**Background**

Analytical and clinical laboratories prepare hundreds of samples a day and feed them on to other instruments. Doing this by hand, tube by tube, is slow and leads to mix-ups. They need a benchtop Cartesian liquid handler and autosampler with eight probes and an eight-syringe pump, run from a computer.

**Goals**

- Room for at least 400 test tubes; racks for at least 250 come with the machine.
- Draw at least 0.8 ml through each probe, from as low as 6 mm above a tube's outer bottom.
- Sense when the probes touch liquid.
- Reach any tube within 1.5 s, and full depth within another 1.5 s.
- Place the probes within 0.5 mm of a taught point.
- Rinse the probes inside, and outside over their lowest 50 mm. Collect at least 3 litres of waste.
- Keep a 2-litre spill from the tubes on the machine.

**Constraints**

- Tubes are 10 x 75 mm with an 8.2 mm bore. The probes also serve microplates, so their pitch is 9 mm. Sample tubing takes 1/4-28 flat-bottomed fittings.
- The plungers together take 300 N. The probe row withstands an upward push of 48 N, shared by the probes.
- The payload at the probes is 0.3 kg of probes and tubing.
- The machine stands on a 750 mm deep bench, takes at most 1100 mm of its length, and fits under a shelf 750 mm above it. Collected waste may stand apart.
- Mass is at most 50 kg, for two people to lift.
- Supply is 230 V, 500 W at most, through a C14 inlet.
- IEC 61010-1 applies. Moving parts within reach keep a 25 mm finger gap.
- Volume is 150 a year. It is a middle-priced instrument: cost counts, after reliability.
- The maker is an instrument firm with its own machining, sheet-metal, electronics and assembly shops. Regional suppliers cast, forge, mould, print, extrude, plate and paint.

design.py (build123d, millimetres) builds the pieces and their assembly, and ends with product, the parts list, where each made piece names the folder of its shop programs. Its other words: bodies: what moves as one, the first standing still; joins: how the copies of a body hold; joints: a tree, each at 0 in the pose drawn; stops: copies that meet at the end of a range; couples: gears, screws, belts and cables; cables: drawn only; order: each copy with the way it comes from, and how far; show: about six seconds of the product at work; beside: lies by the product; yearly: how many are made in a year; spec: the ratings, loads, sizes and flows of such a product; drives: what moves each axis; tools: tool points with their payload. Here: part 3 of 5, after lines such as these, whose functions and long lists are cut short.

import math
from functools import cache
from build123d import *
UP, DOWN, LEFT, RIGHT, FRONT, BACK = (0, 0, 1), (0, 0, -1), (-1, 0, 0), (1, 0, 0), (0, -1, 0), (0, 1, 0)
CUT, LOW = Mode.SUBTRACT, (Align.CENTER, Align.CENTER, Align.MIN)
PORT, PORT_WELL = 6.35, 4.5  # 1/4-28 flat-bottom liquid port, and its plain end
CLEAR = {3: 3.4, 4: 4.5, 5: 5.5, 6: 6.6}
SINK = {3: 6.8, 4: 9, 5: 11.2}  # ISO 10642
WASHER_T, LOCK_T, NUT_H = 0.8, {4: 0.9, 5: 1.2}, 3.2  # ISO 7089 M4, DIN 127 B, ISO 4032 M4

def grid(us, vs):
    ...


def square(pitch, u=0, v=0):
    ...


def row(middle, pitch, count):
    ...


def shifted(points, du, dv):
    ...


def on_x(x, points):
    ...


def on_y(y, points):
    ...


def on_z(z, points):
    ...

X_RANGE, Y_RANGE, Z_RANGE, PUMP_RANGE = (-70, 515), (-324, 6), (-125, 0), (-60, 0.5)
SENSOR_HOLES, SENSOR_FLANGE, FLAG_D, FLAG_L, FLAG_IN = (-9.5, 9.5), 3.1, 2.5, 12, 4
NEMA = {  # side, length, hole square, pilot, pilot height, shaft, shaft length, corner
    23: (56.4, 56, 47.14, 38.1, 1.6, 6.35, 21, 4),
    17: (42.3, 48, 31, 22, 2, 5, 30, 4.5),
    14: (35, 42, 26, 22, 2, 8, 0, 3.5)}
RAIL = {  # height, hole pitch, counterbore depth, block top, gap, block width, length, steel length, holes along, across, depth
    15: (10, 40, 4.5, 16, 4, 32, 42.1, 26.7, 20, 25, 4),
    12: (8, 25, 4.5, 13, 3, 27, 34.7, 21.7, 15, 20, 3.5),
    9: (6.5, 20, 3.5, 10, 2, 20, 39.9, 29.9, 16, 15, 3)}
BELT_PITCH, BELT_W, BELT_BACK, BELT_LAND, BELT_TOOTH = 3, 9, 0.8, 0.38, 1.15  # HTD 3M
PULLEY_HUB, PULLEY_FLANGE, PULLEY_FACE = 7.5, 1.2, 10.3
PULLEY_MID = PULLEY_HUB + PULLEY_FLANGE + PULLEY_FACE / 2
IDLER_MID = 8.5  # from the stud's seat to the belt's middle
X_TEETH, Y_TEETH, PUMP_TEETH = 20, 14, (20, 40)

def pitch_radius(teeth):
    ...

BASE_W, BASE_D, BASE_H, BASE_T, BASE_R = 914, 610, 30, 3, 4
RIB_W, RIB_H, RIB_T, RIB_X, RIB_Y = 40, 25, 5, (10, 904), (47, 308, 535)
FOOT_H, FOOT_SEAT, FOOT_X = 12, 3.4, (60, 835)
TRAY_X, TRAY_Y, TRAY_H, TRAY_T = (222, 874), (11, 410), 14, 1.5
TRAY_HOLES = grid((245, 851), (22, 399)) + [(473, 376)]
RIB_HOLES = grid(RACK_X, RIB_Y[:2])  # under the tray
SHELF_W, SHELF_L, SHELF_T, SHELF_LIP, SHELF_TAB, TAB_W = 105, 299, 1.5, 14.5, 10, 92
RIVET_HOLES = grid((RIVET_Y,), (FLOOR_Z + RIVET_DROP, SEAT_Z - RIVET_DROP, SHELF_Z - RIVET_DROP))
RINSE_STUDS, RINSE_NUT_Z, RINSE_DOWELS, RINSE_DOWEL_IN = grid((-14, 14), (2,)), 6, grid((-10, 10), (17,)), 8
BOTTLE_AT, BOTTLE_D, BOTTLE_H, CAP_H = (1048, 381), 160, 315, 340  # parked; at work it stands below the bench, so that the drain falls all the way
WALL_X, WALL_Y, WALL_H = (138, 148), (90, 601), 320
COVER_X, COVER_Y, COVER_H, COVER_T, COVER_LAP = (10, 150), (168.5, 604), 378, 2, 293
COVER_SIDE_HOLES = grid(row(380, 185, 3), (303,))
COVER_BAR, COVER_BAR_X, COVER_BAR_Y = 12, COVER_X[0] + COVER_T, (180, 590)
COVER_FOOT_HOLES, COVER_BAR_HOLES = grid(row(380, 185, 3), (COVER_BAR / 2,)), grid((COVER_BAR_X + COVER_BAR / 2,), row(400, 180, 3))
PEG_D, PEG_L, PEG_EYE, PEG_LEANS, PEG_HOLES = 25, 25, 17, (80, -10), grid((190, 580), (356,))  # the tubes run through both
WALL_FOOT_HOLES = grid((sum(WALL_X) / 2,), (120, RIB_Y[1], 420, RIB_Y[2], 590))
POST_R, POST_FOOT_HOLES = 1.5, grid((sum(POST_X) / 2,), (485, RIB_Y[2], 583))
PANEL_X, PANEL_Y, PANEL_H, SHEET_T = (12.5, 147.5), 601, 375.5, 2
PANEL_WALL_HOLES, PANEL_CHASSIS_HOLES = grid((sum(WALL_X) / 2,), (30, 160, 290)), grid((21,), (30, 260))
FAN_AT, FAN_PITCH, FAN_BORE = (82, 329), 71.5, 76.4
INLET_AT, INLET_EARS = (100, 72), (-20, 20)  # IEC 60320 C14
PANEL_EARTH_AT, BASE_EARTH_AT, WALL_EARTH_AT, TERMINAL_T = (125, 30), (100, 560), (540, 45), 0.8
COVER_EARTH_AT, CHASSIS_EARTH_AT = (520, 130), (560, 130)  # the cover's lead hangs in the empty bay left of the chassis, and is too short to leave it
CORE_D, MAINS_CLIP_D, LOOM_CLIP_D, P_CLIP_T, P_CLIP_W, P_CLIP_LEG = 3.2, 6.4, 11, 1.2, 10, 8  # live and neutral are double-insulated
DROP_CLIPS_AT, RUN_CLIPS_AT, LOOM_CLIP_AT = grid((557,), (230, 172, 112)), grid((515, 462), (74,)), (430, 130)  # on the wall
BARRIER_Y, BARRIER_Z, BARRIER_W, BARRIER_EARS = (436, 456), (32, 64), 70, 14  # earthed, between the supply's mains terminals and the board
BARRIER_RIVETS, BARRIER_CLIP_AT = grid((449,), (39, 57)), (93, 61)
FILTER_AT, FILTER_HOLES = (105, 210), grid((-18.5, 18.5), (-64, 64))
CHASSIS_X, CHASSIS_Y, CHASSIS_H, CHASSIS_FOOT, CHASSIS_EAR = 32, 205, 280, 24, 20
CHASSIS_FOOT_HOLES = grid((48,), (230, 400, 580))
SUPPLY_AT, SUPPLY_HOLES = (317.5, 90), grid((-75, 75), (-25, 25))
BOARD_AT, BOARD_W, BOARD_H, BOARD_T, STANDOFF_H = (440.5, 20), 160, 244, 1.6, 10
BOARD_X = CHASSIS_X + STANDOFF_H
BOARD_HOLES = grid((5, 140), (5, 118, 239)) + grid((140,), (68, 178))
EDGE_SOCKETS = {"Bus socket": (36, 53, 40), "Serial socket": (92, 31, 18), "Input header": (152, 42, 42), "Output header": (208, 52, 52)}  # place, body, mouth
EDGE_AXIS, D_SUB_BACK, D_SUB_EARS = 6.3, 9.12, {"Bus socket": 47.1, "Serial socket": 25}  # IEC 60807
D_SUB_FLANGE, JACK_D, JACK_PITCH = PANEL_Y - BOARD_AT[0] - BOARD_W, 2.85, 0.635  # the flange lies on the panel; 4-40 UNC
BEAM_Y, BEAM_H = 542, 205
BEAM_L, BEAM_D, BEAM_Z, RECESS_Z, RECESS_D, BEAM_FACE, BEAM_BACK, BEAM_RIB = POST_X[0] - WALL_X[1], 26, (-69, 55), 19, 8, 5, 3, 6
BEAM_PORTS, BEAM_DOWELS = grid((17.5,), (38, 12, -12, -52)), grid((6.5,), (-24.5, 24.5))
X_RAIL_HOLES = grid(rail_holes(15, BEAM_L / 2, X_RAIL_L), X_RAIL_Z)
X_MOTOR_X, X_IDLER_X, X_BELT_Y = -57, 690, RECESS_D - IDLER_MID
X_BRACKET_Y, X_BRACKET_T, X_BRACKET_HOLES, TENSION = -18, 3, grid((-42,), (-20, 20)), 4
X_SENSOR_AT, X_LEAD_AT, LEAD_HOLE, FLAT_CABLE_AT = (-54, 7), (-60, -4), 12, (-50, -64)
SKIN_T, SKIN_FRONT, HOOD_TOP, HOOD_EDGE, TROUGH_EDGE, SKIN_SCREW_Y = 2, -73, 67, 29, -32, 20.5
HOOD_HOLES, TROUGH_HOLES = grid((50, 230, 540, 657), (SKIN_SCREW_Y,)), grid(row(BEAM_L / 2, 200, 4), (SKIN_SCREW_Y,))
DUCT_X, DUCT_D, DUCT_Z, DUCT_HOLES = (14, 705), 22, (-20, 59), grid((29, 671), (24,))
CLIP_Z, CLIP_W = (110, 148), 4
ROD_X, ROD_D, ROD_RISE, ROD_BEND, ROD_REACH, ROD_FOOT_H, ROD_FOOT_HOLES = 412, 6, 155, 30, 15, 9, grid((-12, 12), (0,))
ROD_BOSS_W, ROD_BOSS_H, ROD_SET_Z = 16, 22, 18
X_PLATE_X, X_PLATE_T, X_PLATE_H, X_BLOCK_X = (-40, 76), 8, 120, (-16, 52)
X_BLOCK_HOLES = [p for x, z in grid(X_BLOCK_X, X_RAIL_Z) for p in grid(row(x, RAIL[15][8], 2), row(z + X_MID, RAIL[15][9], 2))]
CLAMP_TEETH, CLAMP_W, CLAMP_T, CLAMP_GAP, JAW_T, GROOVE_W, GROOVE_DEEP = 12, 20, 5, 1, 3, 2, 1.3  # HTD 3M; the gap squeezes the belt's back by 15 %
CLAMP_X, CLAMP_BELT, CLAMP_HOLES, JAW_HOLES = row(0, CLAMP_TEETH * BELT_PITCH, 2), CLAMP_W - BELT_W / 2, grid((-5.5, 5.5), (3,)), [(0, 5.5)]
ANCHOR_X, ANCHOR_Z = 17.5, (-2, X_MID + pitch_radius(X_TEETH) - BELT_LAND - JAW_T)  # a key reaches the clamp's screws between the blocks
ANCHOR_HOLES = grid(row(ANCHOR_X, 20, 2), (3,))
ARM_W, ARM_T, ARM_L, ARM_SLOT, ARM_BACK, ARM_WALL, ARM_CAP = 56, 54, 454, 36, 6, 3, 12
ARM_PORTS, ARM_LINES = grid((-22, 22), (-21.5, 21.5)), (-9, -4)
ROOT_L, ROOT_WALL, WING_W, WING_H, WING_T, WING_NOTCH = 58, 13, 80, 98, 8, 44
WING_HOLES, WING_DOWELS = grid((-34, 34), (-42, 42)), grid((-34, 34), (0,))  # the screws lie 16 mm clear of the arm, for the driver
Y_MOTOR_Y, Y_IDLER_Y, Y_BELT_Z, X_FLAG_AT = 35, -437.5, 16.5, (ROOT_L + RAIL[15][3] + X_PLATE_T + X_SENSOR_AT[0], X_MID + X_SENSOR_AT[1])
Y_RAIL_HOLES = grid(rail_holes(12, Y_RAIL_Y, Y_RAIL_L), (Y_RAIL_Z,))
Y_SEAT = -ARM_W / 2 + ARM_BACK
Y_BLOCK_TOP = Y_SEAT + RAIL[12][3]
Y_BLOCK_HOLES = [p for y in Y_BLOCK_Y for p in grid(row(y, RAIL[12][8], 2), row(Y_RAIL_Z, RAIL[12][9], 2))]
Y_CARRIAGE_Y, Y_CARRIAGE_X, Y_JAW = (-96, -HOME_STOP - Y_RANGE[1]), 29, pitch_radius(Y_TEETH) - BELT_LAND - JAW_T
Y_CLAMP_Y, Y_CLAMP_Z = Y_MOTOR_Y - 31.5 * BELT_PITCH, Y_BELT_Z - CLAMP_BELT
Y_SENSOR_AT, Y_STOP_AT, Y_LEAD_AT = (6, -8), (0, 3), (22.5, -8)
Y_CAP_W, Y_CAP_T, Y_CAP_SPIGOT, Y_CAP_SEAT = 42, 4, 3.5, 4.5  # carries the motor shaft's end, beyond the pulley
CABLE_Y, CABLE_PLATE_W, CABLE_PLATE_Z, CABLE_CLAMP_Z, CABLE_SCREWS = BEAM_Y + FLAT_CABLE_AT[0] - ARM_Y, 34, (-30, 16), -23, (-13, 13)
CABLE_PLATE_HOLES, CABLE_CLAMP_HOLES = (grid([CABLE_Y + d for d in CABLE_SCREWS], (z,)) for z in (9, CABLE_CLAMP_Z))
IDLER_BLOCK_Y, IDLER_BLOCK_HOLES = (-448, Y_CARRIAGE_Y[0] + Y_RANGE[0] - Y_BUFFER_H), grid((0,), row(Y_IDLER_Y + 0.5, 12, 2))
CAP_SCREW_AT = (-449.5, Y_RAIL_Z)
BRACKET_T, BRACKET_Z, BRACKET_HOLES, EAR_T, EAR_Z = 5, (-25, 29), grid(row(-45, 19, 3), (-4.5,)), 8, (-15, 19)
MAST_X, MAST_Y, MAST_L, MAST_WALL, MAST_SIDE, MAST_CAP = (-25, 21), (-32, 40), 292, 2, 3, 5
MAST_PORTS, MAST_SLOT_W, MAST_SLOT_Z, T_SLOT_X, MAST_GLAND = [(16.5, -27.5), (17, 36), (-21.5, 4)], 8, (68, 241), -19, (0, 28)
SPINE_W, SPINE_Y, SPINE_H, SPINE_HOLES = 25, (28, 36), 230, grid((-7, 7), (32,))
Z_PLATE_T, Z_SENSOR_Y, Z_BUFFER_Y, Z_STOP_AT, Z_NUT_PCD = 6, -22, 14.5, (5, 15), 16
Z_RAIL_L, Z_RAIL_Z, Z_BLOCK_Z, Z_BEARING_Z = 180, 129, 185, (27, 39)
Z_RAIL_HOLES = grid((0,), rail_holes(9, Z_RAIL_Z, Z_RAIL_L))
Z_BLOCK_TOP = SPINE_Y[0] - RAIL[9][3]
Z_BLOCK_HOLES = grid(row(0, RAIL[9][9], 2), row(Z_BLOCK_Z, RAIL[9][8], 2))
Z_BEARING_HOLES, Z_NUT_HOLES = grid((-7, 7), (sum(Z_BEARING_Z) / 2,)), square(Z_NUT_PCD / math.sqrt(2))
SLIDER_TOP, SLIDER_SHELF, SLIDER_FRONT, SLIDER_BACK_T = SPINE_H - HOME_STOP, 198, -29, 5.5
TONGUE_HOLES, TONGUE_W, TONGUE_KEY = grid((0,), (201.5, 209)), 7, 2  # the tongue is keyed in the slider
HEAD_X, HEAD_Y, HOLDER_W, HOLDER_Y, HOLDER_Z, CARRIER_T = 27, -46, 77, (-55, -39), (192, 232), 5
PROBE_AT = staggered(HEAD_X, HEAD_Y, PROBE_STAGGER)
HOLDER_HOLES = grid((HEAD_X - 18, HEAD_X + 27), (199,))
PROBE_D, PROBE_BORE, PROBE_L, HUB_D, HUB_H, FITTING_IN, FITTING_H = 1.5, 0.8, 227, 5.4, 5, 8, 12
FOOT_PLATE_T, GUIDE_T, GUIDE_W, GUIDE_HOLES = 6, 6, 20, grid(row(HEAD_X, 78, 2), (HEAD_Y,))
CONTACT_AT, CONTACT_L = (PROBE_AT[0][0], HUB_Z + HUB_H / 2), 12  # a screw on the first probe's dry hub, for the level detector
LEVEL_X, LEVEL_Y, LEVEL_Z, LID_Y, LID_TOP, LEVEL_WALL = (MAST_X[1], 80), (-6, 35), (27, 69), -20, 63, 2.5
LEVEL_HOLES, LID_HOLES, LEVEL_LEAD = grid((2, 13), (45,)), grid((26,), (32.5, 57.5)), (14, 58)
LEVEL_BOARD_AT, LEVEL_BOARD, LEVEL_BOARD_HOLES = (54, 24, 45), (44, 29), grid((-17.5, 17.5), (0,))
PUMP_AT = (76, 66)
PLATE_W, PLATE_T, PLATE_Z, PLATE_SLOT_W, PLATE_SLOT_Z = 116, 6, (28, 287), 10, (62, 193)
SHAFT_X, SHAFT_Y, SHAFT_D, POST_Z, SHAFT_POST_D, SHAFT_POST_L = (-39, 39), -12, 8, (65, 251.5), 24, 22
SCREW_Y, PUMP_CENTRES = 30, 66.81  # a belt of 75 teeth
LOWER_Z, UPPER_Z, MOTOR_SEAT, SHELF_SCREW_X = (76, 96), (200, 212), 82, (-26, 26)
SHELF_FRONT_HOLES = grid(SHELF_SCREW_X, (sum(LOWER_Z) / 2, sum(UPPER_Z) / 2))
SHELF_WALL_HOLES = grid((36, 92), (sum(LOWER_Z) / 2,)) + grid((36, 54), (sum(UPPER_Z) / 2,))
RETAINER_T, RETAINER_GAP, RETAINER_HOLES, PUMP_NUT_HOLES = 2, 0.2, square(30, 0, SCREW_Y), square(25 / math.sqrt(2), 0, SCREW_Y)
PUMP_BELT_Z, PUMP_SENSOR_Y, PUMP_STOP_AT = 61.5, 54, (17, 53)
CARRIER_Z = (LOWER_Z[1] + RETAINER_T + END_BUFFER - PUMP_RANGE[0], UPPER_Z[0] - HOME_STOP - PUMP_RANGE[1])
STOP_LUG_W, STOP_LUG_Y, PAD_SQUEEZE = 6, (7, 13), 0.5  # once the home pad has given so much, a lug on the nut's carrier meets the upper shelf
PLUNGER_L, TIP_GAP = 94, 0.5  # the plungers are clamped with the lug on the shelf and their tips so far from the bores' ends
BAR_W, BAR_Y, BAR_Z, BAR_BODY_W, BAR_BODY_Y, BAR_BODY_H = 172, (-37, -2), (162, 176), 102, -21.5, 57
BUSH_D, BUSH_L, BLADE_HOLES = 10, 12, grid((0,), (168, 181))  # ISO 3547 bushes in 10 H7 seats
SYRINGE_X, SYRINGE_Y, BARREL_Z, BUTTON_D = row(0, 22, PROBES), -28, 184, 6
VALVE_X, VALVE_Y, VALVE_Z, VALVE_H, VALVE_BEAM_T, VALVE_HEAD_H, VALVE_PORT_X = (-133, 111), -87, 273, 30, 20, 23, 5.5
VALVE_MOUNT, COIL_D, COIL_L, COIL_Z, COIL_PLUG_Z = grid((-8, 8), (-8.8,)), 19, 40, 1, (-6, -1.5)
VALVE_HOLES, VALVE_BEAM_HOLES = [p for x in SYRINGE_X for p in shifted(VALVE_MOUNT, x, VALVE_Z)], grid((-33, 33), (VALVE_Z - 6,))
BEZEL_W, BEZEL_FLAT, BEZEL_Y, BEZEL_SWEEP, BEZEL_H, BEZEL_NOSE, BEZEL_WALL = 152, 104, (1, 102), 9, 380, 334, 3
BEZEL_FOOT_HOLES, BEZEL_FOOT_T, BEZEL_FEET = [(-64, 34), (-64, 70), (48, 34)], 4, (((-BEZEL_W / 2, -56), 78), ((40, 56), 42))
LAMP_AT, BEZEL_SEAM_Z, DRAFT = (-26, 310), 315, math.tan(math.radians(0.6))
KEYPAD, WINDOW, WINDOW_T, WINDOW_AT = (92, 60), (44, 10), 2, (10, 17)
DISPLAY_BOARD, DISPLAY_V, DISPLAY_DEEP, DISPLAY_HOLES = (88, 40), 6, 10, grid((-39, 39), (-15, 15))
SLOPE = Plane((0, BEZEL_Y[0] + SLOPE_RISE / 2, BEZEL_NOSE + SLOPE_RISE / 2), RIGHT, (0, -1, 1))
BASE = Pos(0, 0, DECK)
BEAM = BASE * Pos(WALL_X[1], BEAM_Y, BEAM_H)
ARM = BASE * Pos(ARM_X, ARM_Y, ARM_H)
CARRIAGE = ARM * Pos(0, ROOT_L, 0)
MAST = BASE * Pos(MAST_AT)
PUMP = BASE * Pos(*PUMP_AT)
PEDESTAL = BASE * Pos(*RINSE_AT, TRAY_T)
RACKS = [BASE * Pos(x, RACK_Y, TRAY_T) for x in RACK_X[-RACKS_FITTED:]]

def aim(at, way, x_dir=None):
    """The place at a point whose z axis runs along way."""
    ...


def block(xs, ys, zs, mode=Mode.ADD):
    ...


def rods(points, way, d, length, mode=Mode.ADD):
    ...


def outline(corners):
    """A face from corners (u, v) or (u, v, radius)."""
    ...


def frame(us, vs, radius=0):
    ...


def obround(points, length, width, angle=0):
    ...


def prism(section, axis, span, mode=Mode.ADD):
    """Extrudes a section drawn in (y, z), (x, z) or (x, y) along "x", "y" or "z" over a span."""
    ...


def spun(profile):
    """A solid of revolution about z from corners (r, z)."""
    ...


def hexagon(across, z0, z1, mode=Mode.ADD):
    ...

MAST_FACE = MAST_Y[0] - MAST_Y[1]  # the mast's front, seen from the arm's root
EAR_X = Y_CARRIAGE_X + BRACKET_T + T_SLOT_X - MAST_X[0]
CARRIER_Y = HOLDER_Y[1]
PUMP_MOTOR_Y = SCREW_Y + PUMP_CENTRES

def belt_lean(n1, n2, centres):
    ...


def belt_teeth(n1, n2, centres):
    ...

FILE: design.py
def belt_phases(n1, n2, centres):
    """How far each pulley is turned, so that a groove meets a tooth."""
    a = belt_lean(n1, n2, centres)
    return math.degrees(math.pi / 2 - a), math.degrees(math.pi / 2 - a + centres * math.cos(a) / pitch_radius(n2))


@cache
def make_belt(n1, n2, centres):
    r1, r2, a = pitch_radius(n1), pitch_radius(n2), belt_lean(n1, n2, centres)
    run, wrap = centres * math.cos(a), r2 * (math.pi - 2 * a)

    def point(s, h):  # s along the loop, clockwise from the top of the first pulley; h outside the pitch line
        if 0 <= s < run:
            return (r1 + h) * math.sin(a) + s * math.cos(a), (r1 + h) * math.cos(a) - s * math.sin(a)
        if run <= s < run + wrap:
            t = math.pi / 2 - a - (s - run) / r2
            return centres + (r2 + h) * math.cos(t), (r2 + h) * math.sin(t)
        if run + wrap <= s < 2 * run + wrap:
            s -= run + wrap
            return centres + (r2 + h) * math.sin(a) - s * math.cos(a), -(r2 + h) * math.cos(a) - s * math.sin(a)
        t = math.pi / 2 - a - s / r1 if s < 0 else a - math.pi / 2 - (s - 2 * run - wrap) / r1
        return (r1 + h) * math.cos(t), (r1 + h) * math.sin(t)

    tooth = ((-0.95, 0), (-0.55, BELT_TOOTH), (0.55, BELT_TOOTH), (0.95, 0))
    inside = [(*point(k * BELT_PITCH + u, -BELT_LAND - deep), -BELT_W / 2) for k in range(belt_teeth(n1, n2, centres)) for u, deep in tooth]
    (x1, y1), (x2, y2) = point(0, BELT_BACK), point(run, BELT_BACK)
    with BuildPart() as part:
        with BuildLine(Plane.XY.offset(-BELT_W / 2)) as back:
            Line((x1, y1), (x2, y2))
            ThreePointArc((x2, y2), (centres + r2 + BELT_BACK, 0), (x2, -y2))
            Line((x2, -y2), (x1, -y1))
            ThreePointArc((x1, -y1), (-r1 - BELT_BACK, 0), (x1, y1))
        extrude(Face(back.wire(), [Wire.make_polygon(inside)]), amount=BELT_W, dir=UP)
    return part.part


Z_MOTOR_Z = SPINE_H + Z_PLATE_T


def make_z_screw():
    shoulder = Z_BEARING_Z[1] + 0.5
    return spun([(0, shoulder - 7.5), (2.2, shoulder - 7.5), (2.5, shoulder - 7.2), (2.5, shoulder), (3.2, shoulder), (4, shoulder + 0.8), (4, Z_MOTOR_Z + 19.9), (0, Z_MOTOR_Z + 19.9)])


def make_flanged_nut(bore, barrel, length, flange_d, flange_t, holes):
    with BuildPart() as part:
        add(spun([(bore / 2, -length), (barrel / 2, -length), (barrel / 2, 0), (flange_d / 2, 0), (flange_d / 2, flange_t), (bore / 2, flange_t)]))
        rods(on_z(0, holes), UP, 3.5, flange_t, CUT)
    return part.part


PUMP_SCREW_END, PUMP_SCREW_D, PUMP_COLLAR = 45.5, 12, 4  # the thread's root of 8.5 leaves the 8 mm end whole; a plain collar takes the thrust


def make_pump_screw():
    low, high = LOWER_Z[1], UPPER_Z[0] - 0.5
    with BuildPart() as part:
        add(spun([(0, PUMP_SCREW_END), (3.4, PUMP_SCREW_END), (4, PUMP_SCREW_END + 0.6), (4, low), (PUMP_SCREW_D / 2, low), (PUMP_SCREW_D / 2, high), (3, high), (3, high + 7.6), (2.6, high + 8), (0, high + 8)]))
        block((3.5, 5), (-5, 5), (PUMP_BELT_Z + 7, PUMP_BELT_Z + PULLEY_MID), CUT)
    return part.part


@cache
def make_home_sensor():
    with BuildPart() as part:
        prism(obround([(0, 0)], 24.5, 6.3), "z", (0, SENSOR_FLANGE))
        block((-5.95, 5.95), (-3.15, 3.15), (0, 10.8))
        block((-2.5, 2.5), (-4, 4), (2.5, 10.8), CUT)
        rods([(x, 0, 0) for x in SENSOR_HOLES], UP, 3.3, SENSOR_FLANGE, CUT)
    return part.part


def make_valve():
    h, back = VALVE_HEAD_H / 2, -VALVE_BEAM_T - SYRINGE_Y
    with BuildPart() as part:
        block((-10.9, 10.9), (-back, back), (-h, h))
        rods([(0, -back, COIL_Z)], FRONT, COIL_D, COIL_L)
        block((-3, 3), (-back - COIL_L - 6, -back - COIL_L), COIL_PLUG_Z)  # its lead's plug
        rods([(x, 0, h) for x in (-VALVE_PORT_X, VALVE_PORT_X)], DOWN, PORT, FITTING_IN, CUT)
        rods([(0, 0, -h)], UP, PORT, 6, CUT)
        rods(on_y(back, VALVE_MOUNT), FRONT, 3.2, 2 * back, CUT)
    return part.part


BARREL_TOP = VALVE_Z - VALVE_HEAD_H / 2
BORE_END = BARREL_TOP - 5


def make_syringe_barrel():
    low, top = BARREL_Z, BARREL_TOP
    return spun([(2.33, low), (4.75, low), (4.75, low + 8), (4.2, low + 8), (4.2, top - 12), (4.75, top - 12), (4.75, top), (PORT / 2, top), (PORT / 2, top + 6), (0.75, top + 6), (0.75, BORE_END), (2.33, BORE_END)])


def make_syringe_plunger():
    tip = BORE_END - TIP_GAP - PAD_SQUEEZE - PUMP_RANGE[1]
    low, r = tip - PLUNGER_L, BUTTON_D / 2
    return spun([(0, low), (r - 0.4, low), (r, low + 0.4), (r, low + 18), (1.5, low + 18), (1.5, tip - 8), (2.3, tip - 8), (2.3, tip), (0, tip)])


@cache
def make_fitting():
    with BuildPart() as part:
        add(spun([(1.05, -FITTING_IN), (PORT / 2, -FITTING_IN), (PORT / 2, 2), (3.75, 2), (3.75, FITTING_H - 0.6), (3.15, FITTING_H), (1.05, FITTING_H)]))
        with PolarLocations(3.85, 8):
            with Locations((0, 0, 2)):
                Cylinder(0.5, FITTING_H, align=LOW, mode=CUT)
    return part.part


def make_lead_bush(length):
    r = LEAD_HOLE / 2
    ribs = [p for z in (1 - length, -2.5) for p in ((r, z), (r + 0.25, z + 1), (r, z + 1))]
    return spun([(r - 1, -length), (r, -length), *ribs, (r, 0), (r + 1.5, 0), (r + 1.5, 1, 0.4), (r - 1, 1, 0.4)])


FLAT_CABLE_T, FLAT_CLAMP_BASE = 1.2, 0.9


def make_flat_cable_clamp(width, holes=()):
    with BuildPart() as part:
        block((-6, 6), row(0, width, 2), (0, 4))
        block((-6, 6), (-9, 9), (FLAT_CLAMP_BASE, FLAT_CLAMP_BASE + FLAT_CABLE_T), CUT)
        for y in holes:
            rods([(0, y, 0)], UP, CLEAR[3], 4, CUT)
    return part.part


SENSOR_PLUG, AXIS_PLUG = (5.5, 3.6, 12), (18.7, 7.4, 24)  # width, thickness and length, mated


@cache
def make_inline_plug(width, thick, length):
    """A keyed plug latched in its receptacle, between two leads."""
    with BuildPart() as part:
        block(row(0, width, 2), row(0, thick, 2), (0, 0.6 * length))
        block(row(0, width - 0.8, 2), row(0, thick - 0.8, 2), (0.6 * length, length))
        block(row(0, 0.2 * width, 2), (0, 0.75 * thick), (0.4 * length, 0.85 * length))  # latch
    return part.part


def make_port_plug():
    return spun([(0, -FITTING_IN), (PORT / 2, -FITTING_IN), (PORT / 2, 0), (8, 0), (8, 15, 2), (0, 15)])


def make_hose_barb():
    with BuildPart() as part:
        add(spun([(0, -10), (6, -10), (6, 5), (3.2, 5), (3.2, 16), (3.8, 16), (3, 22), (0, 22)]))
        hexagon(16, 0, 5)
        rods([(0, 0, -10)], UP, 4.5, 32, CUT)
    return part.part


GLAND_STEM = 15


def make_gland():
    with BuildPart() as part:
        add(spun([(0, -GLAND_STEM), (6, -GLAND_STEM), (6, 6), (8, 6), (8, 22), (6.5, 24), (6, 34), (0, 34)]))
        hexagon(15, 0, 4)
        rods([(0, 0, -GLAND_STEM)], UP, 6.6, GLAND_STEM + 34, CUT)
    return part.part


SPIRAL_START, SPIRAL_R, SPIRAL_ANGLE, SPIRAL_TURN = 18, 32, 72, 45


def make_spiral_gland():
    """Its spiral bend guard is drawn as it hangs, leaning toward +x."""
    hinge, start = Axis((SPIRAL_R, 0, SPIRAL_START), BACK), Plane.XY.offset(SPIRAL_START)
    with BuildSketch() as ring:
        Circle(6.5)
        Circle(3.5, mode=CUT)
    with BuildPart() as part:
        add(spun([(0, -8), (6, -8), (6, 5), (8, 5), (8, SPIRAL_START - 2), (6.8, SPIRAL_START), (0, SPIRAL_START)]))
        hexagon(15, 0, 4)
        rods([(0, 0, -8)], UP, 6.6, SPIRAL_START + 8, CUT)
        revolve(start * frame((-1.5, 1.5), (4, 6)), hinge, SPIRAL_ANGLE - 1)
        for angle in range(6, SPIRAL_ANGLE, 12):
            revolve((start * ring.sketch).rotate(hinge, angle), hinge, 6)
    return part.part


TUBE_D, BUNDLE_D, MAST_CABLE_D, SENSE_D = 2, 7.6, 6, 2
LOOM_W = BUNDLE_D + MAST_CABLE_D  # the tubes' bundle and the mast's cable, side by side
CLIP_EYES = ((0, ROD_D), (7.2, MAST_CABLE_D), (-8, BUNDLE_D))  # the rod, the mast cable, the tubes

def make_cable_clip():
    with BuildPart() as part:
        for x, d in CLIP_EYES:
            rods([(x, 0, 0)], UP, d + 2.4, CLIP_W)
        for x, d in CLIP_EYES:
            rods([(x, 0, 0)], UP, d, CLIP_W, CUT)
    return part.part


TIE_W, TIE_T = 2.5, 1


@cache
def make_cable_tie(length, width):
    """Drawn tight round a bundle that runs along z, with its tail cut flush."""
    with BuildPart() as part:
        prism(obround([(0, 0)], length + 2 * TIE_T, width + 2 * TIE_T), "z", row(0, TIE_W, 2))
        prism(frame(row(0, 5, 2), (width / 2, width / 2 + 3.6), 0.8), "z", row(0, 4.7, 2))  # head
        prism(obround([(0, 0)], length, width), "z", row(0, 2 * TIE_W, 2), CUT)
    return part.part


WRAP_L, WRAP_PITCH, WRAP_BAND, WRAP_T = 55, 11, 8.5, 0.8


def make_spiral_wrap():
    r = LOOM_W / 2
    with BuildPart() as part:
        with BuildLine():
            Helix(WRAP_PITCH, WRAP_L - WRAP_PITCH, r)
        sweep(Plane.XZ * frame((r, r + WRAP_T), (0, WRAP_BAND)), is_frenet=True)
    return part.part


def p_clip_eye(d):
    return d / 2 + P_CLIP_LEG, d / 2 + P_CLIP_T


@cache
def make_p_clip(d):
    """Its legs are drawn shut by the screw, on z; the wires run along y."""
    x, z = p_clip_eye(d)
    with BuildPart() as part:
        prism(outline([(-5, -P_CLIP_W / 2, 4), (x, -P_CLIP_W / 2), (x, P_CLIP_W / 2), (-5, P_CLIP_W / 2, 4)]), "z", (0, 2 * P_CLIP_T))
        rods([(x, -P_CLIP_W / 2, z)], BACK, d + 2 * P_CLIP_T, P_CLIP_W)
        rods([(x, -P_CLIP_W / 2, z)], BACK, d, P_CLIP_W, CUT)
        rods([(0, 0, 0)], UP, 4.4, 2 * P_CLIP_T, CUT)
    return part.part


LEAD_CLIP_W, LEAD_CLIP_T = 10, 1


def make_lead_clip():
    """A pad that sticks on, with a hook that springs over a lead along y."""
    with BuildPart() as part:
        prism(frame(row(0, LEAD_CLIP_W, 2), row(0, LEAD_CLIP_W, 2), 1), "z", (0, LEAD_CLIP_T))
        block((-2, 2), (-3, 3), (LEAD_CLIP_T, 2 * LEAD_CLIP_T + SENSE_D))
        rods([(0, -3, LEAD_CLIP_T + SENSE_D / 2 + 0.05)], BACK, SENSE_D, 6, CUT)
        block((0, 2), (-3, 3), (LEAD_CLIP_T + 0.3, LEAD_CLIP_T + 1.6), CUT)
    return part.part


CAP_RIM, CAP_SKIRT = CAP_H - 61, 38


def make_bottle():
    r, neck, wall, collar = BOTTLE_D / 2, 41, 2.5, CAP_RIM - 7
    return spun([(0, 3), (r - 25, 3), (r - 18, 0), (r, 0, 16), (r, 248, 32), (neck, 255, 5), (neck, collar), (neck + 6, collar), (neck + 6, collar + 3), (neck, collar + 3), (neck, BOTTLE_H),
                 (neck - wall, BOTTLE_H), (neck - wall, 253, 6), (r - wall, 246, 30), (r - wall, wall, 14), (r - 18, wall), (r - 25, 3 + wall), (0, 3 + wall)])


def make_bottle_cap():
    low, high = CAP_RIM, CAP_RIM + CAP_SKIRT
    with BuildPart() as part:
        add(spun([(41, low), (49, low), (49, low + 4), (46, low + 4), (46, high), (43, high + 2), (43, CAP_H, 2), (6, CAP_H), (6, CAP_H - 3), (38.5, CAP_H - 3), (38.5, BOTTLE_H), (41, BOTTLE_H)]))
        with PolarLocations(47, 24):
            with Locations((0, 0, low + 4)):
                Box(5, 3, CAP_SKIRT - 5, align=LOW)
        for turn in (-26, -10):  # vents
            with PolarLocations(35, 6, turn):
                with Locations((0, 0, CAP_H)):
                    Hole(1.5, 4)
    return part.part


COUPLING_H, LATCH_Z = 42, 17


def make_bottle_coupling():
    with BuildPart() as part:
        add(spun([(0, -8), (6, -8), (6, 5), (9.5, 5), (9.5, LATCH_Z), (7, LATCH_Z), (7, 22), (8, 22), (8, 27), (3.2, 27), (3.2, COUPLING_H), (0, COUPLING_H)]))
        hexagon(19, 0, 5)
        rods([(0, 0, -8)], UP, 4.5, COUPLING_H + 8, CUT)
    return part.part


def make_coupling_latch():
    """The thumb latch that holds the coupling's halves together."""
    with BuildPart() as part:
        prism(frame((-9, 13), (-8.5, 8.5), 3), "z", (0, 0.8))
        block((12.2, 13), (-5, 5), (-9, 0))
        rods([(0, 0, 0)], UP, 14, 0.8, CUT)
    return part.part


def make_fan_frame():
    with BuildPart() as part:
        for z in (0, 21):
            prism(frame((-40, 40), (-40, 40), 3.6), "z", (z, z + 4))
        rods([(0, 0, 0)], UP, 79.6, 25)
        rods([(0, 0, 0)], UP, FAN_BORE, 25, CUT)
        rods([(0, 0, 0)], UP, 35, 3)
        block((-39, 39), (-2, 2), (0, 3))
        block((-2, 2), (-39, 39), (0, 3))
        rods(on_z(0, square(FAN_PITCH)), UP, 4.3, 25, CUT)
    return part.part


def make_fan_rotor():
    with BuildPart() as part:
        rods([(0, 0, 3)], UP, 35, 21.5)
        with PolarLocations(26, 7):
            with Locations((0, 0, 14)):
                Box(19.5, 24, 1.2, rotation=(42, 0, 0))
    return part.part


GUARD_WIRE = 1.6


def make_fan_guard():
    with BuildPart() as part:
        for r in range(9, 40, 6):
            add(spun([(r - 0.8, GUARD_WIRE), (r + 0.8, GUARD_WIRE), (r + 0.8, 2 * GUARD_WIRE, 0.7), (r - 0.8, 2 * GUARD_WIRE, 0.7)]))
        with Locations((0, 0, GUARD_WIRE / 2)):
            for turn in (45, -45):
                Box(FAN_PITCH * math.sqrt(2), GUARD_WIRE, GUARD_WIRE, rotation=(0, 0, turn))
        rods(on_z(0, square(FAN_PITCH)), UP, 8, GUARD_WIRE)
        rods(on_z(0, square(FAN_PITCH)), UP, 4.6, GUARD_WIRE, CUT)
    return part.part


SWITCH_TABS = grid((-4, 4), (10.5, 17.5))


def make_inlet():
    with BuildPart() as part:
        prism(outline([(-15.5, -25.75, 2), (15.5, -25.75, 2), (25.6, 0, 8), (15.5, 25.75, 2), (-15.5, 25.75, 2), (-25.6, 0, 8)]), "z", (0, 3))
        prism(frame(row(0, 27.1, 2), row(0, 47.1, 2), 2.3), "z", (-24, 0))
        prism(outline([(-12.3, -21.8), (12.3, -21.8), (12.3, -10.2), (7.3, -5.2), (-7.3, -5.2), (-12.3, -10.2)]), "z", (-13.5, 3), CUT)
        for x, y in ((-7, -15.5), (7, -15.5), (0, -11.5)):
            block(row(x, 2, 2), row(y, 4, 2), (-14, 1.5))
            block(row(x, 0.8, 2), row(y, 4.8, 2), (-32, -24))
        for x, y in SWITCH_TABS:
            block(row(x, 0.8, 2), row(y, 4.8, 2), (-32, -24))
        block((-12, 12), (-3.7, 4.3), (3, 3.8))  # fuse drawer
        prism(outline([(-9, 3), (9, 3), (9, 6.5), (0, 4), (-9, 4)]), "y", (7.7, 20.3))  # rocker
        with Locations(*[(x, 0, 3) for x in INLET_EARS]):
            CounterSinkHole(1.7, SINK[3] / 2, counter_sink_angle=90)
    return part.part


def make_line_filter():
    with BuildPart() as part:
        prism(frame((-24, 24), (-70, 70), 3), "z", (0, 4))
        block((-24, 24), (-55, 55), (4, 28))
        rods(on_z(0, FILTER_HOLES), UP, 4, 4, CUT)
    return part.part


def make_filter_terminals():
    with BuildPart() as part:
        block((-14, 14), (55, 65), (12, 25))
        rods([(x, 60, 25) for x in (-8, 8)], DOWN, 5, 3, CUT)
    return part.part


TERMINAL_L = 18.3


@cache
def make_ring_terminal(d):
    with BuildPart() as part:
        rods([(0, 0, 0)], UP, 2 * d + 0.5, TERMINAL_T)
        block((-2, 2), (0, 8), (0, TERMINAL_T))
        block((-2.4, 2.4), (7.8, TERMINAL_L), (0, 4.9))
        rods([(0, 0, 0)], UP, d + 0.3, TERMINAL_T, CUT)
    return part.part


SUPPLY_TERMINALS = row(-11.75, 9.5, 9)


def make_power_supply():
    with BuildPart() as part:
        block((-107.5, 90.5), (-57.5, 57.5), (0, 30))
        block((-107.5, 107.5), (-57.5, 57.5), (0, 1.5))
        prism(obround(grid((26,), row(0, 9, 10)), 100, 4), "z", (28, 30), CUT)
        rods([(-69.5, 0, 30)], DOWN, 60, 1, CUT)
        rods(on_z(0, SUPPLY_HOLES), UP, 4, 5, CUT)
    return part.part


def make_supply_terminals():
    with BuildPart() as part:
        block((90.5, 105.5), (-55.25, 31.75), (1.5, 17))
        for y in row(-11.75, 9.5, 10):
            block((90.5, 105.5), row(y, 1.5, 2), (1.5, 25))
        rods([(99, y, 17) for y in SUPPLY_TERMINALS], UP, 6.6, 2.5)
    return part.part


def make_terminal_cover():
    with BuildPart() as part:
        block((90.5, 107.5), (-55.25, 31.75), (25, 26.2))
    return part.part


def jack_points(name, x):
    return on_x(x, grid(row(0, D_SUB_EARS[name], 2), (EDGE_AXIS,)))


def make_data_socket(name):
    """A right-angle D-sub socket on the board's edge; it opens toward +x."""
    _, body, mouth = EDGE_SOCKETS[name]
    shell = [(-mouth / 2, EDGE_AXIS + 4, 2), (1.4 - mouth / 2, EDGE_AXIS - 4, 2), (mouth / 2 - 1.4, EDGE_AXIS - 4, 2), (mouth / 2, EDGE_AXIS + 4, 2)]
    with BuildPart() as part:
        block((-12.5, D_SUB_FLANGE), row(0, body, 2), (0, 2 * EDGE_AXIS))
        rods(jack_points(name, D_SUB_FLANGE), LEFT, JACK_D, 5, CUT)
        prism(outline(shell), "x", (0, 6.5))
        rods(on_x(6.5, grid(row(0, 2.77, int(mouth / 3) - 1), (EDGE_AXIS + 1.4, EDGE_AXIS - 1.4))), LEFT, 1.1, 4, CUT)
    return part.part


def make_terminal_header(name):
    body = EDGE_SOCKETS[name][1]
    with BuildPart() as part:
        block((-6.5, 3), row(0, body, 2), (0, 8))
        block((-4, 3), row(0, body - 2, 2), (1, 7), CUT)
        block((-3.6, -1.4), row(0, 12, 2), (7, 8), CUT)  # takes the plug's latch
    return part.part


def make_terminal_plug():
    body = EDGE_SOCKETS["Output header"][1]
    with BuildPart() as part:
        block((-4, 3), row(0, body - 2, 2), (1, 7))
        prism(outline([(-3.4, 7), (-1.5, 7), (-1.5, 7.4)]), "y", row(0, 10, 2))  # latch
        block((3, 19), row(0, body - 1, 2), (-3, 11))
        rods([(11, y, 11) for y in row(0, 5.08, 10)], DOWN, 3, 3, CUT)
        rods([(19, y, 3) for y in row(0, 5.08, 10)], LEFT, 3, 5, CUT)
    return part.part


PLUG_H = 18


@cache
def make_plug(length):
    """A latched, keyed plug in its upright header."""
    with BuildPart() as part:
        block((-3.7, 3.7), row(0, length, 2), (0, 9.9))
        block((-3.4, 3.4), row(0, length - 3, 2), (9.9, PLUG_H))
        block((3.4, 6), (-2, 2), (6, PLUG_H - 2))
    return part.part


def make_lamp():
    with BuildPart() as part:
        add(spun([(0, 0), (1.9, 0), (1.9, 1), (1.5, 1), (1.5, 5.16, 1.45), (0, 5.16)]))
        for x in (-1.25, 1.25):
            block(row(x, 0.5, 2), row(0, 0.5, 2), (-4, 0))
    return part.part


def make_keypad():
    with BuildPart() as part:
        prism(frame(*(row(0, size, 2) for size in KEYPAD), 1.5), "z", (0, 0.8))
        prism(frame((-32, 32), (-22, 2), 1.5), "z", (0.8, 1.4))  # stop key
        prism(frame((-34, -17), row(WINDOW_AT[1], WINDOW[1], 2), 1), "z", (0.8, 1.4))  # start key
        prism(frame(row(WINDOW_AT[0], WINDOW[0] + 0.6, 2), row(WINDOW_AT[1], WINDOW[1] + 0.6, 2)), "z", (0, 1), CUT)
    return part.part


# ================================================================ places
def seats(where, points, way, x_dir=None):
    """Places of parts that stand on points and look along way."""
    return [where * aim(p, way, x_dir) for p in points]


def driven(where, points, way):
    """Places of screws that are driven along way."""
    return seats(where, points, -Vector(way))


def corners(where, xs, ys):
    """Places at a rectangle's corners, whose x and y axes run along its sides."""
    return [where * Pos(x, y, 0) * Rot(0, 0, 90 * k) for k, (x, y) in enumerate(((xs[0], ys[0]), (xs[1], ys[0]), (xs[1], ys[1]), (xs[0], ys[1])))]


def raised(places, height):
    return [place * Pos(0, 0, height) for place in places]


X_DRIVE = (X_TEETH, X_TEETH, X_IDLER_X - X_MOTOR_X)
Y_DRIVE = (Y_TEETH, Y_TEETH, Y_MOTOR_Y - Y_IDLER_Y)
PUMP_DRIVE = (*PUMP_TEETH, PUMP_CENTRES)
X_BELT = BEAM * aim((X_MOTOR_X, X_BELT_Y, 0), BACK, RIGHT)
Y_BELT = ARM * aim((0, Y_MOTOR_Y, Y_BELT_Z), UP, FRONT)
PUMP_BELT = PUMP * aim((0, PUMP_MOTOR_Y, PUMP_BELT_Z), DOWN, FRONT)
X_MOTOR = X_BELT * Pos(0, 0, X_BRACKET_Y - X_BELT_Y)
Y_MOTOR = Y_BELT * Pos(0, 0, -Y_BELT_Z)
PUMP_MOTOR = PUMP_BELT * Pos(0, 0, PUMP_BELT_Z - MOTOR_SEAT)
Z_MOTOR = MAST * aim((0, 0, Z_MOTOR_Z), DOWN, BACK)


def wheel(belt, drive, which, back):
    """The place of a belt's first or second wheel, whose origin lies so far back from the belt's middle."""
    return belt * Pos(drive[2] * which, 0, -back) * Rot(0, 0, belt_phases(*drive)[which])


def shaft_turn(drive):
    return Rot(0, 0, belt_phases(*drive)[0])


X_PULLEY, Y_PULLEY = wheel(X_BELT, X_DRIVE, 0, PULLEY_MID), wheel(Y_BELT, Y_DRIVE, 0, PULLEY_MID)
PUMP_PULLEY, SCREW_PULLEY = wheel(PUMP_BELT, PUMP_DRIVE, 0, PULLEY_MID), wheel(PUMP_BELT, PUMP_DRIVE, 1, PULLEY_MID)
X_IDLER, Y_IDLER = wheel(X_BELT, X_DRIVE, 1, -IDLER_MID) * Rot(180, 0, 0), wheel(Y_BELT, Y_DRIVE, 1, IDLER_MID)
PUMP_SCREW = SCREW_PULLEY * Pos(0, 0, PUMP_BELT_Z + PULLEY_MID) * Rot(180, 0, 0)
SCREW_AXIS = PUMP * Pos(0, SCREW_Y, 0)
JAWS = [CARRIAGE * Pos(ANCHOR_X, X_PLATE_T, ANCHOR_Z[1]), ARM * aim((Y_JAW, Y_CLAMP_Y, Y_CLAMP_Z), RIGHT, BACK)]
CLAMPS = [jaw * Pos(0, 0, JAW_T) for jaw in JAWS]
STOP_PINS = [ARM * aim(*on_y(0, [Y_STOP_AT]), FRONT), MAST * aim(*on_z(SPINE_H, [Z_STOP_AT]), DOWN), PUMP * aim(*on_z(UPPER_Z[0], [PUMP_STOP_AT]), DOWN)]
Y_CAP, CABLE_PLATE = ARM * Pos(0, Y_MOTOR_Y, ARM_T / 2), ARM * Pos(ARM_W / 2, 0, 0)
TROUGH_CLAMP, ARM_CLAMP = BEAM * Pos(27, FLAT_CABLE_AT[0], BEAM_Z[0]), CABLE_PLATE * aim((SHEET_T, CABLE_Y, CABLE_CLAMP_Z), RIGHT, UP)
AXIS_PLUGS = [CABLE_PLATE * aim((SHEET_T + AXIS_PLUG[1] / 2, CABLE_Y, -9), UP, FRONT), MAST * Pos(*MAST_GLAND, 251)]
SENSOR_PLUGS = [BASE * Pos(128, BEAM_Y + X_LEAD_AT[0], 172), ARM * aim((24.5, 23, -29), UP, BACK), MAST * Pos(14, 24, 246), PUMP * aim((4, 82, UPPER_Z[0] - 6), FRONT, UP)]
SENSORS = [BEAM * aim((0, *X_SENSOR_AT), RIGHT, BACK), ARM * aim(*on_y(0, [Y_SENSOR_AT]), FRONT, RIGHT),
           MAST * aim((0, Z_SENSOR_Y, SPINE_H), DOWN, RIGHT), PUMP * aim((0, PUMP_SENSOR_Y, UPPER_Z[0]), DOWN, RIGHT)]
PANEL_OUT = PANEL_Y + SHEET_T
FAN, INLET = BASE * aim(*on_y(PANEL_Y, [FAN_AT]), FRONT, RIGHT), BASE * aim(*on_y(PANEL_OUT, [INLET_AT]), BACK, LEFT)
FILTER, SUPPLY = BASE * aim(*on_y(PANEL_Y, [FILTER_AT]), FRONT, RIGHT), BASE * aim((CHASSIS_X + SHEET_T, *SUPPLY_AT), RIGHT, BACK)
PANEL_EARTH, BASE_EARTH = BASE * aim(*on_y(PANEL_Y, [PANEL_EARTH_AT]), FRONT, RIGHT), BASE * aim(*on_z(0, [BASE_EARTH_AT]), UP, LEFT)
WALL_EARTH, COVER_EARTH = BASE * aim(*on_x(WALL_X[0], [WALL_EARTH_AT]), LEFT, BACK), BASE * aim(*on_x(COVER_BAR_X, [COVER_EARTH_AT]), RIGHT, FRONT)
CHASSIS_EARTH = BASE * aim(*on_x(CHASSIS_X, [CHASSIS_EARTH_AT]), LEFT, BACK)
EARTH_STACK = TERMINAL_T + LOCK_T[4]
EARTHS = [PANEL_EARTH, PANEL_EARTH * Pos(0, 0, EARTH_STACK + NUT_H) * Rot(0, 0, 90), BASE_EARTH, COVER_EARTH, CHASSIS_EARTH, WALL_EARTH]  # the incoming earth lies alone under its nut
MAINS_CLIPS = (seats(BASE, on_x(WALL_X[0], DROP_CLIPS_AT), LEFT, BACK) + seats(BASE, on_x(WALL_X[0], RUN_CLIPS_AT), LEFT, DOWN)
               + seats(BASE, on_y(BARRIER_Y[0], [BARRIER_CLIP_AT]), FRONT, DOWN))
LOOM_CLIP = BASE * aim(*on_x(WALL_X[0], [LOOM_CLIP_AT]), LEFT, DOWN)
CORE_TIES = [BASE * aim((102, 554, 114), UP, RIGHT), BASE * aim((118, 555, 272), (0.5, 0, -1), (1, 0, 0.5))]  # pair the cores on each side of the filter
X_BRACKET_SEATS = seats(BEAM, on_x(WALL_X[0] - WALL_X[1] - X_BRACKET_T, X_BRACKET_HOLES), LEFT)
IDLER_SEATS = seats(ARM, on_z(-ARM_T / 2, IDLER_BLOCK_HOLES), DOWN)
MOTOR_SEATS = seats(X_MOTOR, on_z(X_BRACKET_T, square(NEMA[23][2])), UP) + seats(PUMP_MOTOR, on_z(MOTOR_SEAT - LOWER_Z[0], square(NEMA[23][2])), UP)
BOARD = BASE * aim((BOARD_X, *BOARD_AT), RIGHT, BACK)
DISPLAY = PUMP * Location(SLOPE) * Pos(0, DISPLAY_V, -DISPLAY_DEEP - BOARD_T)
LAMP = PUMP * aim(*on_y(BEZEL_Y[0] + BEZEL_WALL + 2, [LAMP_AT]), FRONT, RIGHT)
LEVEL = MAST * aim(LEVEL_BOARD_AT, FRONT, RIGHT)
CONTACT = MAST * aim(*on_y(HOLDER_Y[0], [CONTACT_AT]), FRONT, RIGHT)
ROD_FOOT = BEAM * Pos(ROD_X, SKIN_SCREW_Y, BEAM_Z[1] + SKIN_T)
ROD_CLIPS = [ROD_FOOT * Pos(0, 0, z) for z in CLIP_Z] + [ROD_FOOT * aim((0, -ROD_BEND - ROD_REACH / 2, ROD_RISE + ROD_BEND), FRONT, RIGHT)]
PEGS = [p * Rot(0, 0, -lean) for p, lean in zip(seats(BASE, on_x(COVER_X[1], PEG_HOLES), RIGHT, BACK), PEG_LEANS)]
SPIRAL = MAST * Pos(*MAST_GLAND, MAST_L + MAST_CAP) * Rot(0, 0, SPIRAL_TURN)


def on_loom(where, normal, *stations):
    """Places along a bundle, each from a point and the way it runs there; x lies in the plane of its loop."""
    return [where * aim(at, way, Vector(normal).cross(Vector(way))) for at, way in stations]


HOOD_TIES = on_loom(BASE, BACK, ((235, 535, 293), (10, -2, -1.5)), ((345, 514, 284), (10, -1.5, 0)), ((470, 502, 289), (10, 1, 2)))
# The loop from the rod to the wrap hangs free; the tubes are laid once round the mast's cable in it.
LOOP = on_loom(MAST, FRONT, ((240, 38, 256), (0, -7, -7)), ((230, 8, 180), (-3, -1, -10)), ((178, 20, 94), (-9, 2, -5)), ((116, 40, 102), (-7, 3, 7)), ((74, 66, 184), (-3, 2, 10)))
LAID_LOOP = [place * Rot(0, 0, 360 * (k + 1) / (len(LOOP) + 1)) for k, place in enumerate(LOOP)]
WRAP, = on_loom(MAST, FRONT, ((54, 75, 258), (-1.8, -1, 10)))
TUBE_TIES = on_loom(BASE, LEFT, ((168, 78, 334), (1, 10, 2))) + on_loom(BASE, RIGHT, ((-30, 80, 270), DOWN))
ARCH_TIE, = on_loom(MAST, RIGHT, ((44, -12, 412), FRONT))  # it gathers the tubes that stand on the probes, and sinks with them
LEAD_CLIPS = seats(MAST, on_x(MAST_X[1], grid((26,), (105, 200))), RIGHT, BACK)  # hold the sense lead still
BOTTLE = Pos(*BOTTLE_AT)
X_STOP_Y = -RAIL[15][3] - X_PLATE_T / 2
RACK_ENDS = [rack * Rot(0, 0, turn) * Pos(0, -SHELF_L / 2, 0) for rack in RACKS for turn in (0, 180)]
RACK_RIVETS = [p for end in RACK_ENDS for side in (-1, 1) for p in seats(end, on_x(side * SHELF_W / 2, RIVET_HOLES), (side, 0, 0))]
TRAY_SEATS, RINSE_SEATS = seats(BASE, on_z(TRAY_T, TRAY_HOLES), UP), seats(PEDESTAL, on_z(RINSE_NUT_Z, RINSE_STUDS), UP)
VALVE_TOP = VALVE_Z + VALVE_HEAD_H / 2


def on_board(name):
    return BOARD * Pos(BOARD_W, EDGE_SOCKETS[name][0], BOARD_T)


JACKS = [p for name in D_SUB_EARS for p in seats(on_board(name), jack_points(name, D_SUB_FLANGE + SHEET_T), RIGHT, UP)]


def under_deck(points, on_rib):
    return driven(BASE, on_z(-BASE_T - RIB_T * on_rib, [p for p in points if (p[1] in RIB_Y) == on_rib]), UP)


CAP, BUTTON, SUNK, GRUB, TAPPING, THUMB = "ISO4762", "ISO7380", "ISO10642", "ISO4026", "TAPPING", "DIN653"
# Set screws, idler studs and the screws of rails, blocks, nuts and motors that have no locking washer or nut go in with medium thread lock.
SCREWS = {  # name: standard, thread, length, places
    "Foot screw": (CAP, 5, 10, driven(BASE, on_z(-BASE_T - RIB_H - FOOT_SEAT, grid(FOOT_X, RIB_Y)), UP)),
    "Deck screw": (SUNK, 3, 8, driven(BASE, on_z(0, RIB_HOLES), DOWN)),
    "Tray screw": (BUTTON, 4, 8, raised(TRAY_SEATS, WASHER_T)),
    "Column screw": (CAP, 5, 16, under_deck(WALL_FOOT_HOLES + POST_FOOT_HOLES, False)),
    "Rib screw": (CAP, 5, 20, under_deck(WALL_FOOT_HOLES + POST_FOOT_HOLES, True)),
    "Cover bar screw": (BUTTON, 4, 10, under_deck(COVER_BAR_HOLES, False)),
    "Chassis screw": (BUTTON, 4, 8, under_deck(CHASSIS_FOOT_HOLES, False)),
    "Bezel screw": (CAP, 4, 8, under_deck(shifted(BEZEL_FOOT_HOLES, *PUMP_AT), False)),
    "Cover screw": (BUTTON, 4, 8, driven(BASE, on_x(COVER_X[1], COVER_SIDE_HOLES), LEFT) + driven(BASE, on_x(COVER_X[0], COVER_FOOT_HOLES), RIGHT)),
    "Peg screw": (BUTTON, 5, 8, driven(BASE, on_x(COVER_X[1] - COVER_T, PEG_HOLES), RIGHT)),
    "Panel screw": (BUTTON, 4, 8, driven(BASE, on_y(PANEL_OUT, PANEL_WALL_HOLES + PANEL_CHASSIS_HOLES), FRONT)),
    "Filter screw": (BUTTON, 4, 6, driven(FILTER, on_z(-SHEET_T, FILTER_HOLES), UP)),
    "Fan screw": (BUTTON, 4, 14, driven(FAN, on_z(-SHEET_T - GUARD_WIRE, square(FAN_PITCH)), UP)),
    "Earth screw": (BUTTON, 4, 14, driven(PANEL_EARTH, [(0, 0, -SHEET_T)], UP)),
    "Base earth screw": (BUTTON, 4, 10, driven(BASE_EARTH, [(0, 0, -BASE_T)], UP)),
    "Wall earth screw": (BUTTON, 4, 6, raised([WALL_EARTH], EARTH_STACK)),
    "Clip screw": (BUTTON, 4, 8, raised([LOOM_CLIP] + MAINS_CLIPS, 2 * P_CLIP_T)),
    "Inlet screw": (SUNK, 3, 10, driven(INLET, [(x, 0, 3) for x in INLET_EARS], DOWN)),
    "Supply screw": (BUTTON, 4, 6, driven(SUPPLY, on_z(-SHEET_T, SUPPLY_HOLES), UP)),
    "Board screw": (CAP, 3, 8, driven(BOARD, on_z(BOARD_T, BOARD_HOLES), DOWN)),
    "Display screw": (SUNK, 3, 16, driven(DISPLAY, on_z(BOARD_T + DISPLAY_DEEP - 1, DISPLAY_HOLES), DOWN)),
    "Beam screw": (CAP, 6, 25, driven(BEAM, on_x(WALL_X[0] - WALL_X[1], BEAM_PORTS), RIGHT) + driven(BEAM, on_x(BEAM_L + 10, BEAM_PORTS), LEFT)),
    "X rail screw": (CAP, 3, 10, driven(BEAM, on_y(RAIL[15][2] - RAIL[15][0], X_RAIL_HOLES), BACK)),
    "X block screw": (CAP, 3, 8, driven(CARRIAGE, on_y(3.3, X_BLOCK_HOLES), BACK)),
    "Anchor screw": (CAP, 3, 10, driven(CARRIAGE, on_y(3.3, ANCHOR_HOLES), BACK)),
    "Jaw screw": (SUNK, 3, 8, [p for jaw in JAWS for p in driven(jaw, on_z(JAW_T, JAW_HOLES), DOWN)]),
    "Clamp screw": (CAP, 3, 12, [p for clamp in CLAMPS for p in driven(clamp, on_z(CLAMP_T, CLAMP_HOLES), DOWN)]),
    "X bracket screw": (CAP, 5, 12, raised(X_BRACKET_SEATS, LOCK_T[5])),
    "X motor screw": (CAP, 4, 16, driven(X_MOTOR, on_z(-5, square(NEMA[23][2])), UP)),
    "Pulley set screw": (GRUB, 3, 4, [p for pulley, bore in ((X_PULLEY, 6.35), (Y_PULLEY, 5), (PUMP_PULLEY, 6.35), (SCREW_PULLEY, 8)) for p in driven(pulley, [(bore / 2 + 3.5, 0, PULLEY_HUB / 2)], LEFT)]),
    "Sensor screw": (CAP, 3, 8, [p for sensor in SENSORS for p in driven(sensor, [(x, 0, SENSOR_FLANGE) for x in SENSOR_HOLES], DOWN)]),
    "Hood screw": (CAP, 3, 8, driven(BEAM, on_z(BEAM_Z[1] + SKIN_T, HOOD_HOLES), DOWN)),
    "Trough screw": (CAP, 3, 8, driven(BEAM, on_z(BEAM_Z[0] - SKIN_T, TROUGH_HOLES), UP)),
    "Rod foot screw": (CAP, 4, 16, driven(ROD_FOOT, on_z(ROD_FOOT_H, ROD_FOOT_HOLES), DOWN)),
    "Rod set screw": (GRUB, 4, 5, driven(ROD_FOOT, [(ROD_D / 2 + 5, 0, ROD_SET_Z)], LEFT)),
    "Duct thumb screw": (THUMB, 4, 8, driven(BEAM, on_y(BEAM_D + DUCT_D, DUCT_HOLES), FRONT)),
    "Wing screw": (CAP, 5, 16, driven(ARM, on_y(ROOT_L - WING_T, WING_HOLES), BACK)),
    "Arm screw": (CAP, 4, 20, driven(ARM, on_y(8, ARM_PORTS), FRONT)),
    "Y motor screw": (CAP, 3, 35, driven(Y_CAP, on_z(Y_CAP_T, square(NEMA[17][2])), DOWN)),
    "Cable plate screw": (BUTTON, 3, 8, driven(CABLE_PLATE, on_x(SHEET_T, CABLE_PLATE_HOLES), LEFT)),
    "Cable clamp screw": (BUTTON, 3, 8, driven(CABLE_PLATE, on_x(SHEET_T + 4, CABLE_CLAMP_HOLES), LEFT)),
    "Y rail screw": (CAP, 3, 8, driven(ARM, on_x(Y_SEAT + RAIL[12][0] - RAIL[12][2], Y_RAIL_HOLES), LEFT)),
    "Y block screw": (CAP, 3, 8, driven(ARM, on_x(Y_BLOCK_TOP + 5, Y_BLOCK_HOLES), LEFT)),
    "Idler block screw": (BUTTON, 4, 10, raised(IDLER_SEATS, WASHER_T + LOCK_T[4])),
    "Arm cap screw": (TAPPING, 2.9, 13, driven(ARM, on_x(-ARM_W / 2, [CAP_SCREW_AT]), RIGHT)),

    "Bracket screw": (SUNK, 4, 12, driven(ARM, on_x(Y_CARRIAGE_X + BRACKET_T, BRACKET_HOLES), LEFT)),
    "Mast clamp screw": (CAP, 4, 14, driven(ARM, on_y(MAST_FACE - EAR_T, grid((EAR_X,), EAR_Z)), BACK)),
    "Spine foot screw": (SUNK, 4, 12, driven(MAST, on_z(-FOOT_PLATE_T, SPINE_HOLES), UP)),
    "Spine head screw": (CAP, 4, 12, driven(MAST, on_z(Z_MOTOR_Z, SPINE_HOLES), DOWN)),
    "Z rail screw": (CAP, 3, 8, driven(MAST, on_y(SPINE_Y[0] - RAIL[9][0] + RAIL[9][2], Z_RAIL_HOLES), BACK)),
    "Z block screw": (CAP, 3, 8, driven(MAST, on_y(Z_BLOCK_TOP - SLIDER_BACK_T, Z_BLOCK_HOLES), BACK)),
    "Z bearing screw": (SUNK, 3, 16, driven(MAST, on_y(SPINE_Y[1], Z_BEARING_HOLES), FRONT)),
    "Z motor screw": (CAP, 3, 10, driven(MAST, on_z(SPINE_H, square(NEMA[14][2])), UP)),
    "Z nut screw": (CAP, 3, 8, driven(MAST, on_z(SLIDER_TOP + 3.5, Z_NUT_HOLES), DOWN)),
    "Mast foot screw": (CAP, 3, 12, driven(MAST, on_z(-FOOT_PLATE_T, MAST_PORTS), UP)),
    "Mast side screw": (SUNK, 3, 12, driven(MAST, [(MAST_X[0], MAST_PORTS[2][1], SPINE_H + Z_PLATE_T / 2)], RIGHT)),
    "Mast cap screw": (BUTTON, 3, 12, driven(MAST, on_z(MAST_L + MAST_CAP, MAST_PORTS), DOWN)),
    "Tongue screw": (SUNK, 3, 20, driven(MAST, on_y(CARRIER_Y, TONGUE_HOLES), BACK)),
    "Holder screw": (BUTTON, 3, 20, driven(MAST, on_y(HOLDER_Y[0], HOLDER_HOLES), BACK)),
    "Contact screw": (CAP, 3, CONTACT_L, driven(MAST, on_y(PROBE_AT[0][1] - HUB_D / 2 - CONTACT_L, [CONTACT_AT]), BACK)),
    "Guide screw": (BUTTON, 3, 12, driven(MAST, on_z(GUIDE_T, GUIDE_HOLES), DOWN)),
    "Level housing screw": (BUTTON, 3, 6, driven(MAST, on_x(LEVEL_X[0] + LEVEL_WALL, LEVEL_HOLES), LEFT)),
    "Level board screw": (TAPPING, 2.9, 9.5, driven(LEVEL, on_z(BOARD_T, LEVEL_BOARD_HOLES), DOWN)),
    "Lid screw": (TAPPING, 2.9, 16, driven(MAST, on_y(LID_Y + 4, LID_HOLES), BACK)),
    "Post screw": (SUNK, 5, 12, driven(PUMP, on_y(PLATE_T, grid(SHAFT_X, POST_Z)), FRONT)),
    "Shaft set screw": (GRUB, 5, 6, driven(PUMP, on_y(-SHAFT_POST_L, grid(SHAFT_X, POST_Z)), BACK)),
    "Shelf screw": (SUNK, 4, 16, driven(PUMP, on_y(0, SHELF_FRONT_HOLES), BACK)),
    "Pump screw": (SUNK, 4, 20, driven(PUMP, on_x(WALL_X[1] - PUMP_AT[0], SHELF_WALL_HOLES), LEFT)),
    "Retainer screw": (BUTTON, 3, 8, driven(PUMP, on_z(LOWER_Z[1] + RETAINER_T, RETAINER_HOLES), DOWN)),
    "Pump motor screw": (CAP, 4, 20, driven(PUMP_MOTOR, on_z(-5, square(NEMA[23][2])), UP)),
    "Pump nut screw": (CAP, 3, 10, driven(PUMP, on_z(CARRIER_Z[1] + 5, PUMP_NUT_HOLES), DOWN)),
    "Blade screw": (CAP, 4, 20, driven(PUMP, on_y(-14, BLADE_HOLES), BACK)),
    "Plunger set screw": (GRUB, 3, 6, driven(PUMP, on_y(SYRINGE_Y - BUTTON_D / 2 - 6, grid(SYRINGE_X, (sum(BAR_Z) / 2,))), BACK)),
    "Valve screw": (CAP, 3, 25, driven(PUMP, on_y(2 * SYRINGE_Y + VALVE_BEAM_T, VALVE_HOLES), BACK)),
    "Valve beam screw": (CAP, 5, 16, driven(PUMP, on_y(PLATE_T, VALVE_BEAM_HOLES), FRONT)),
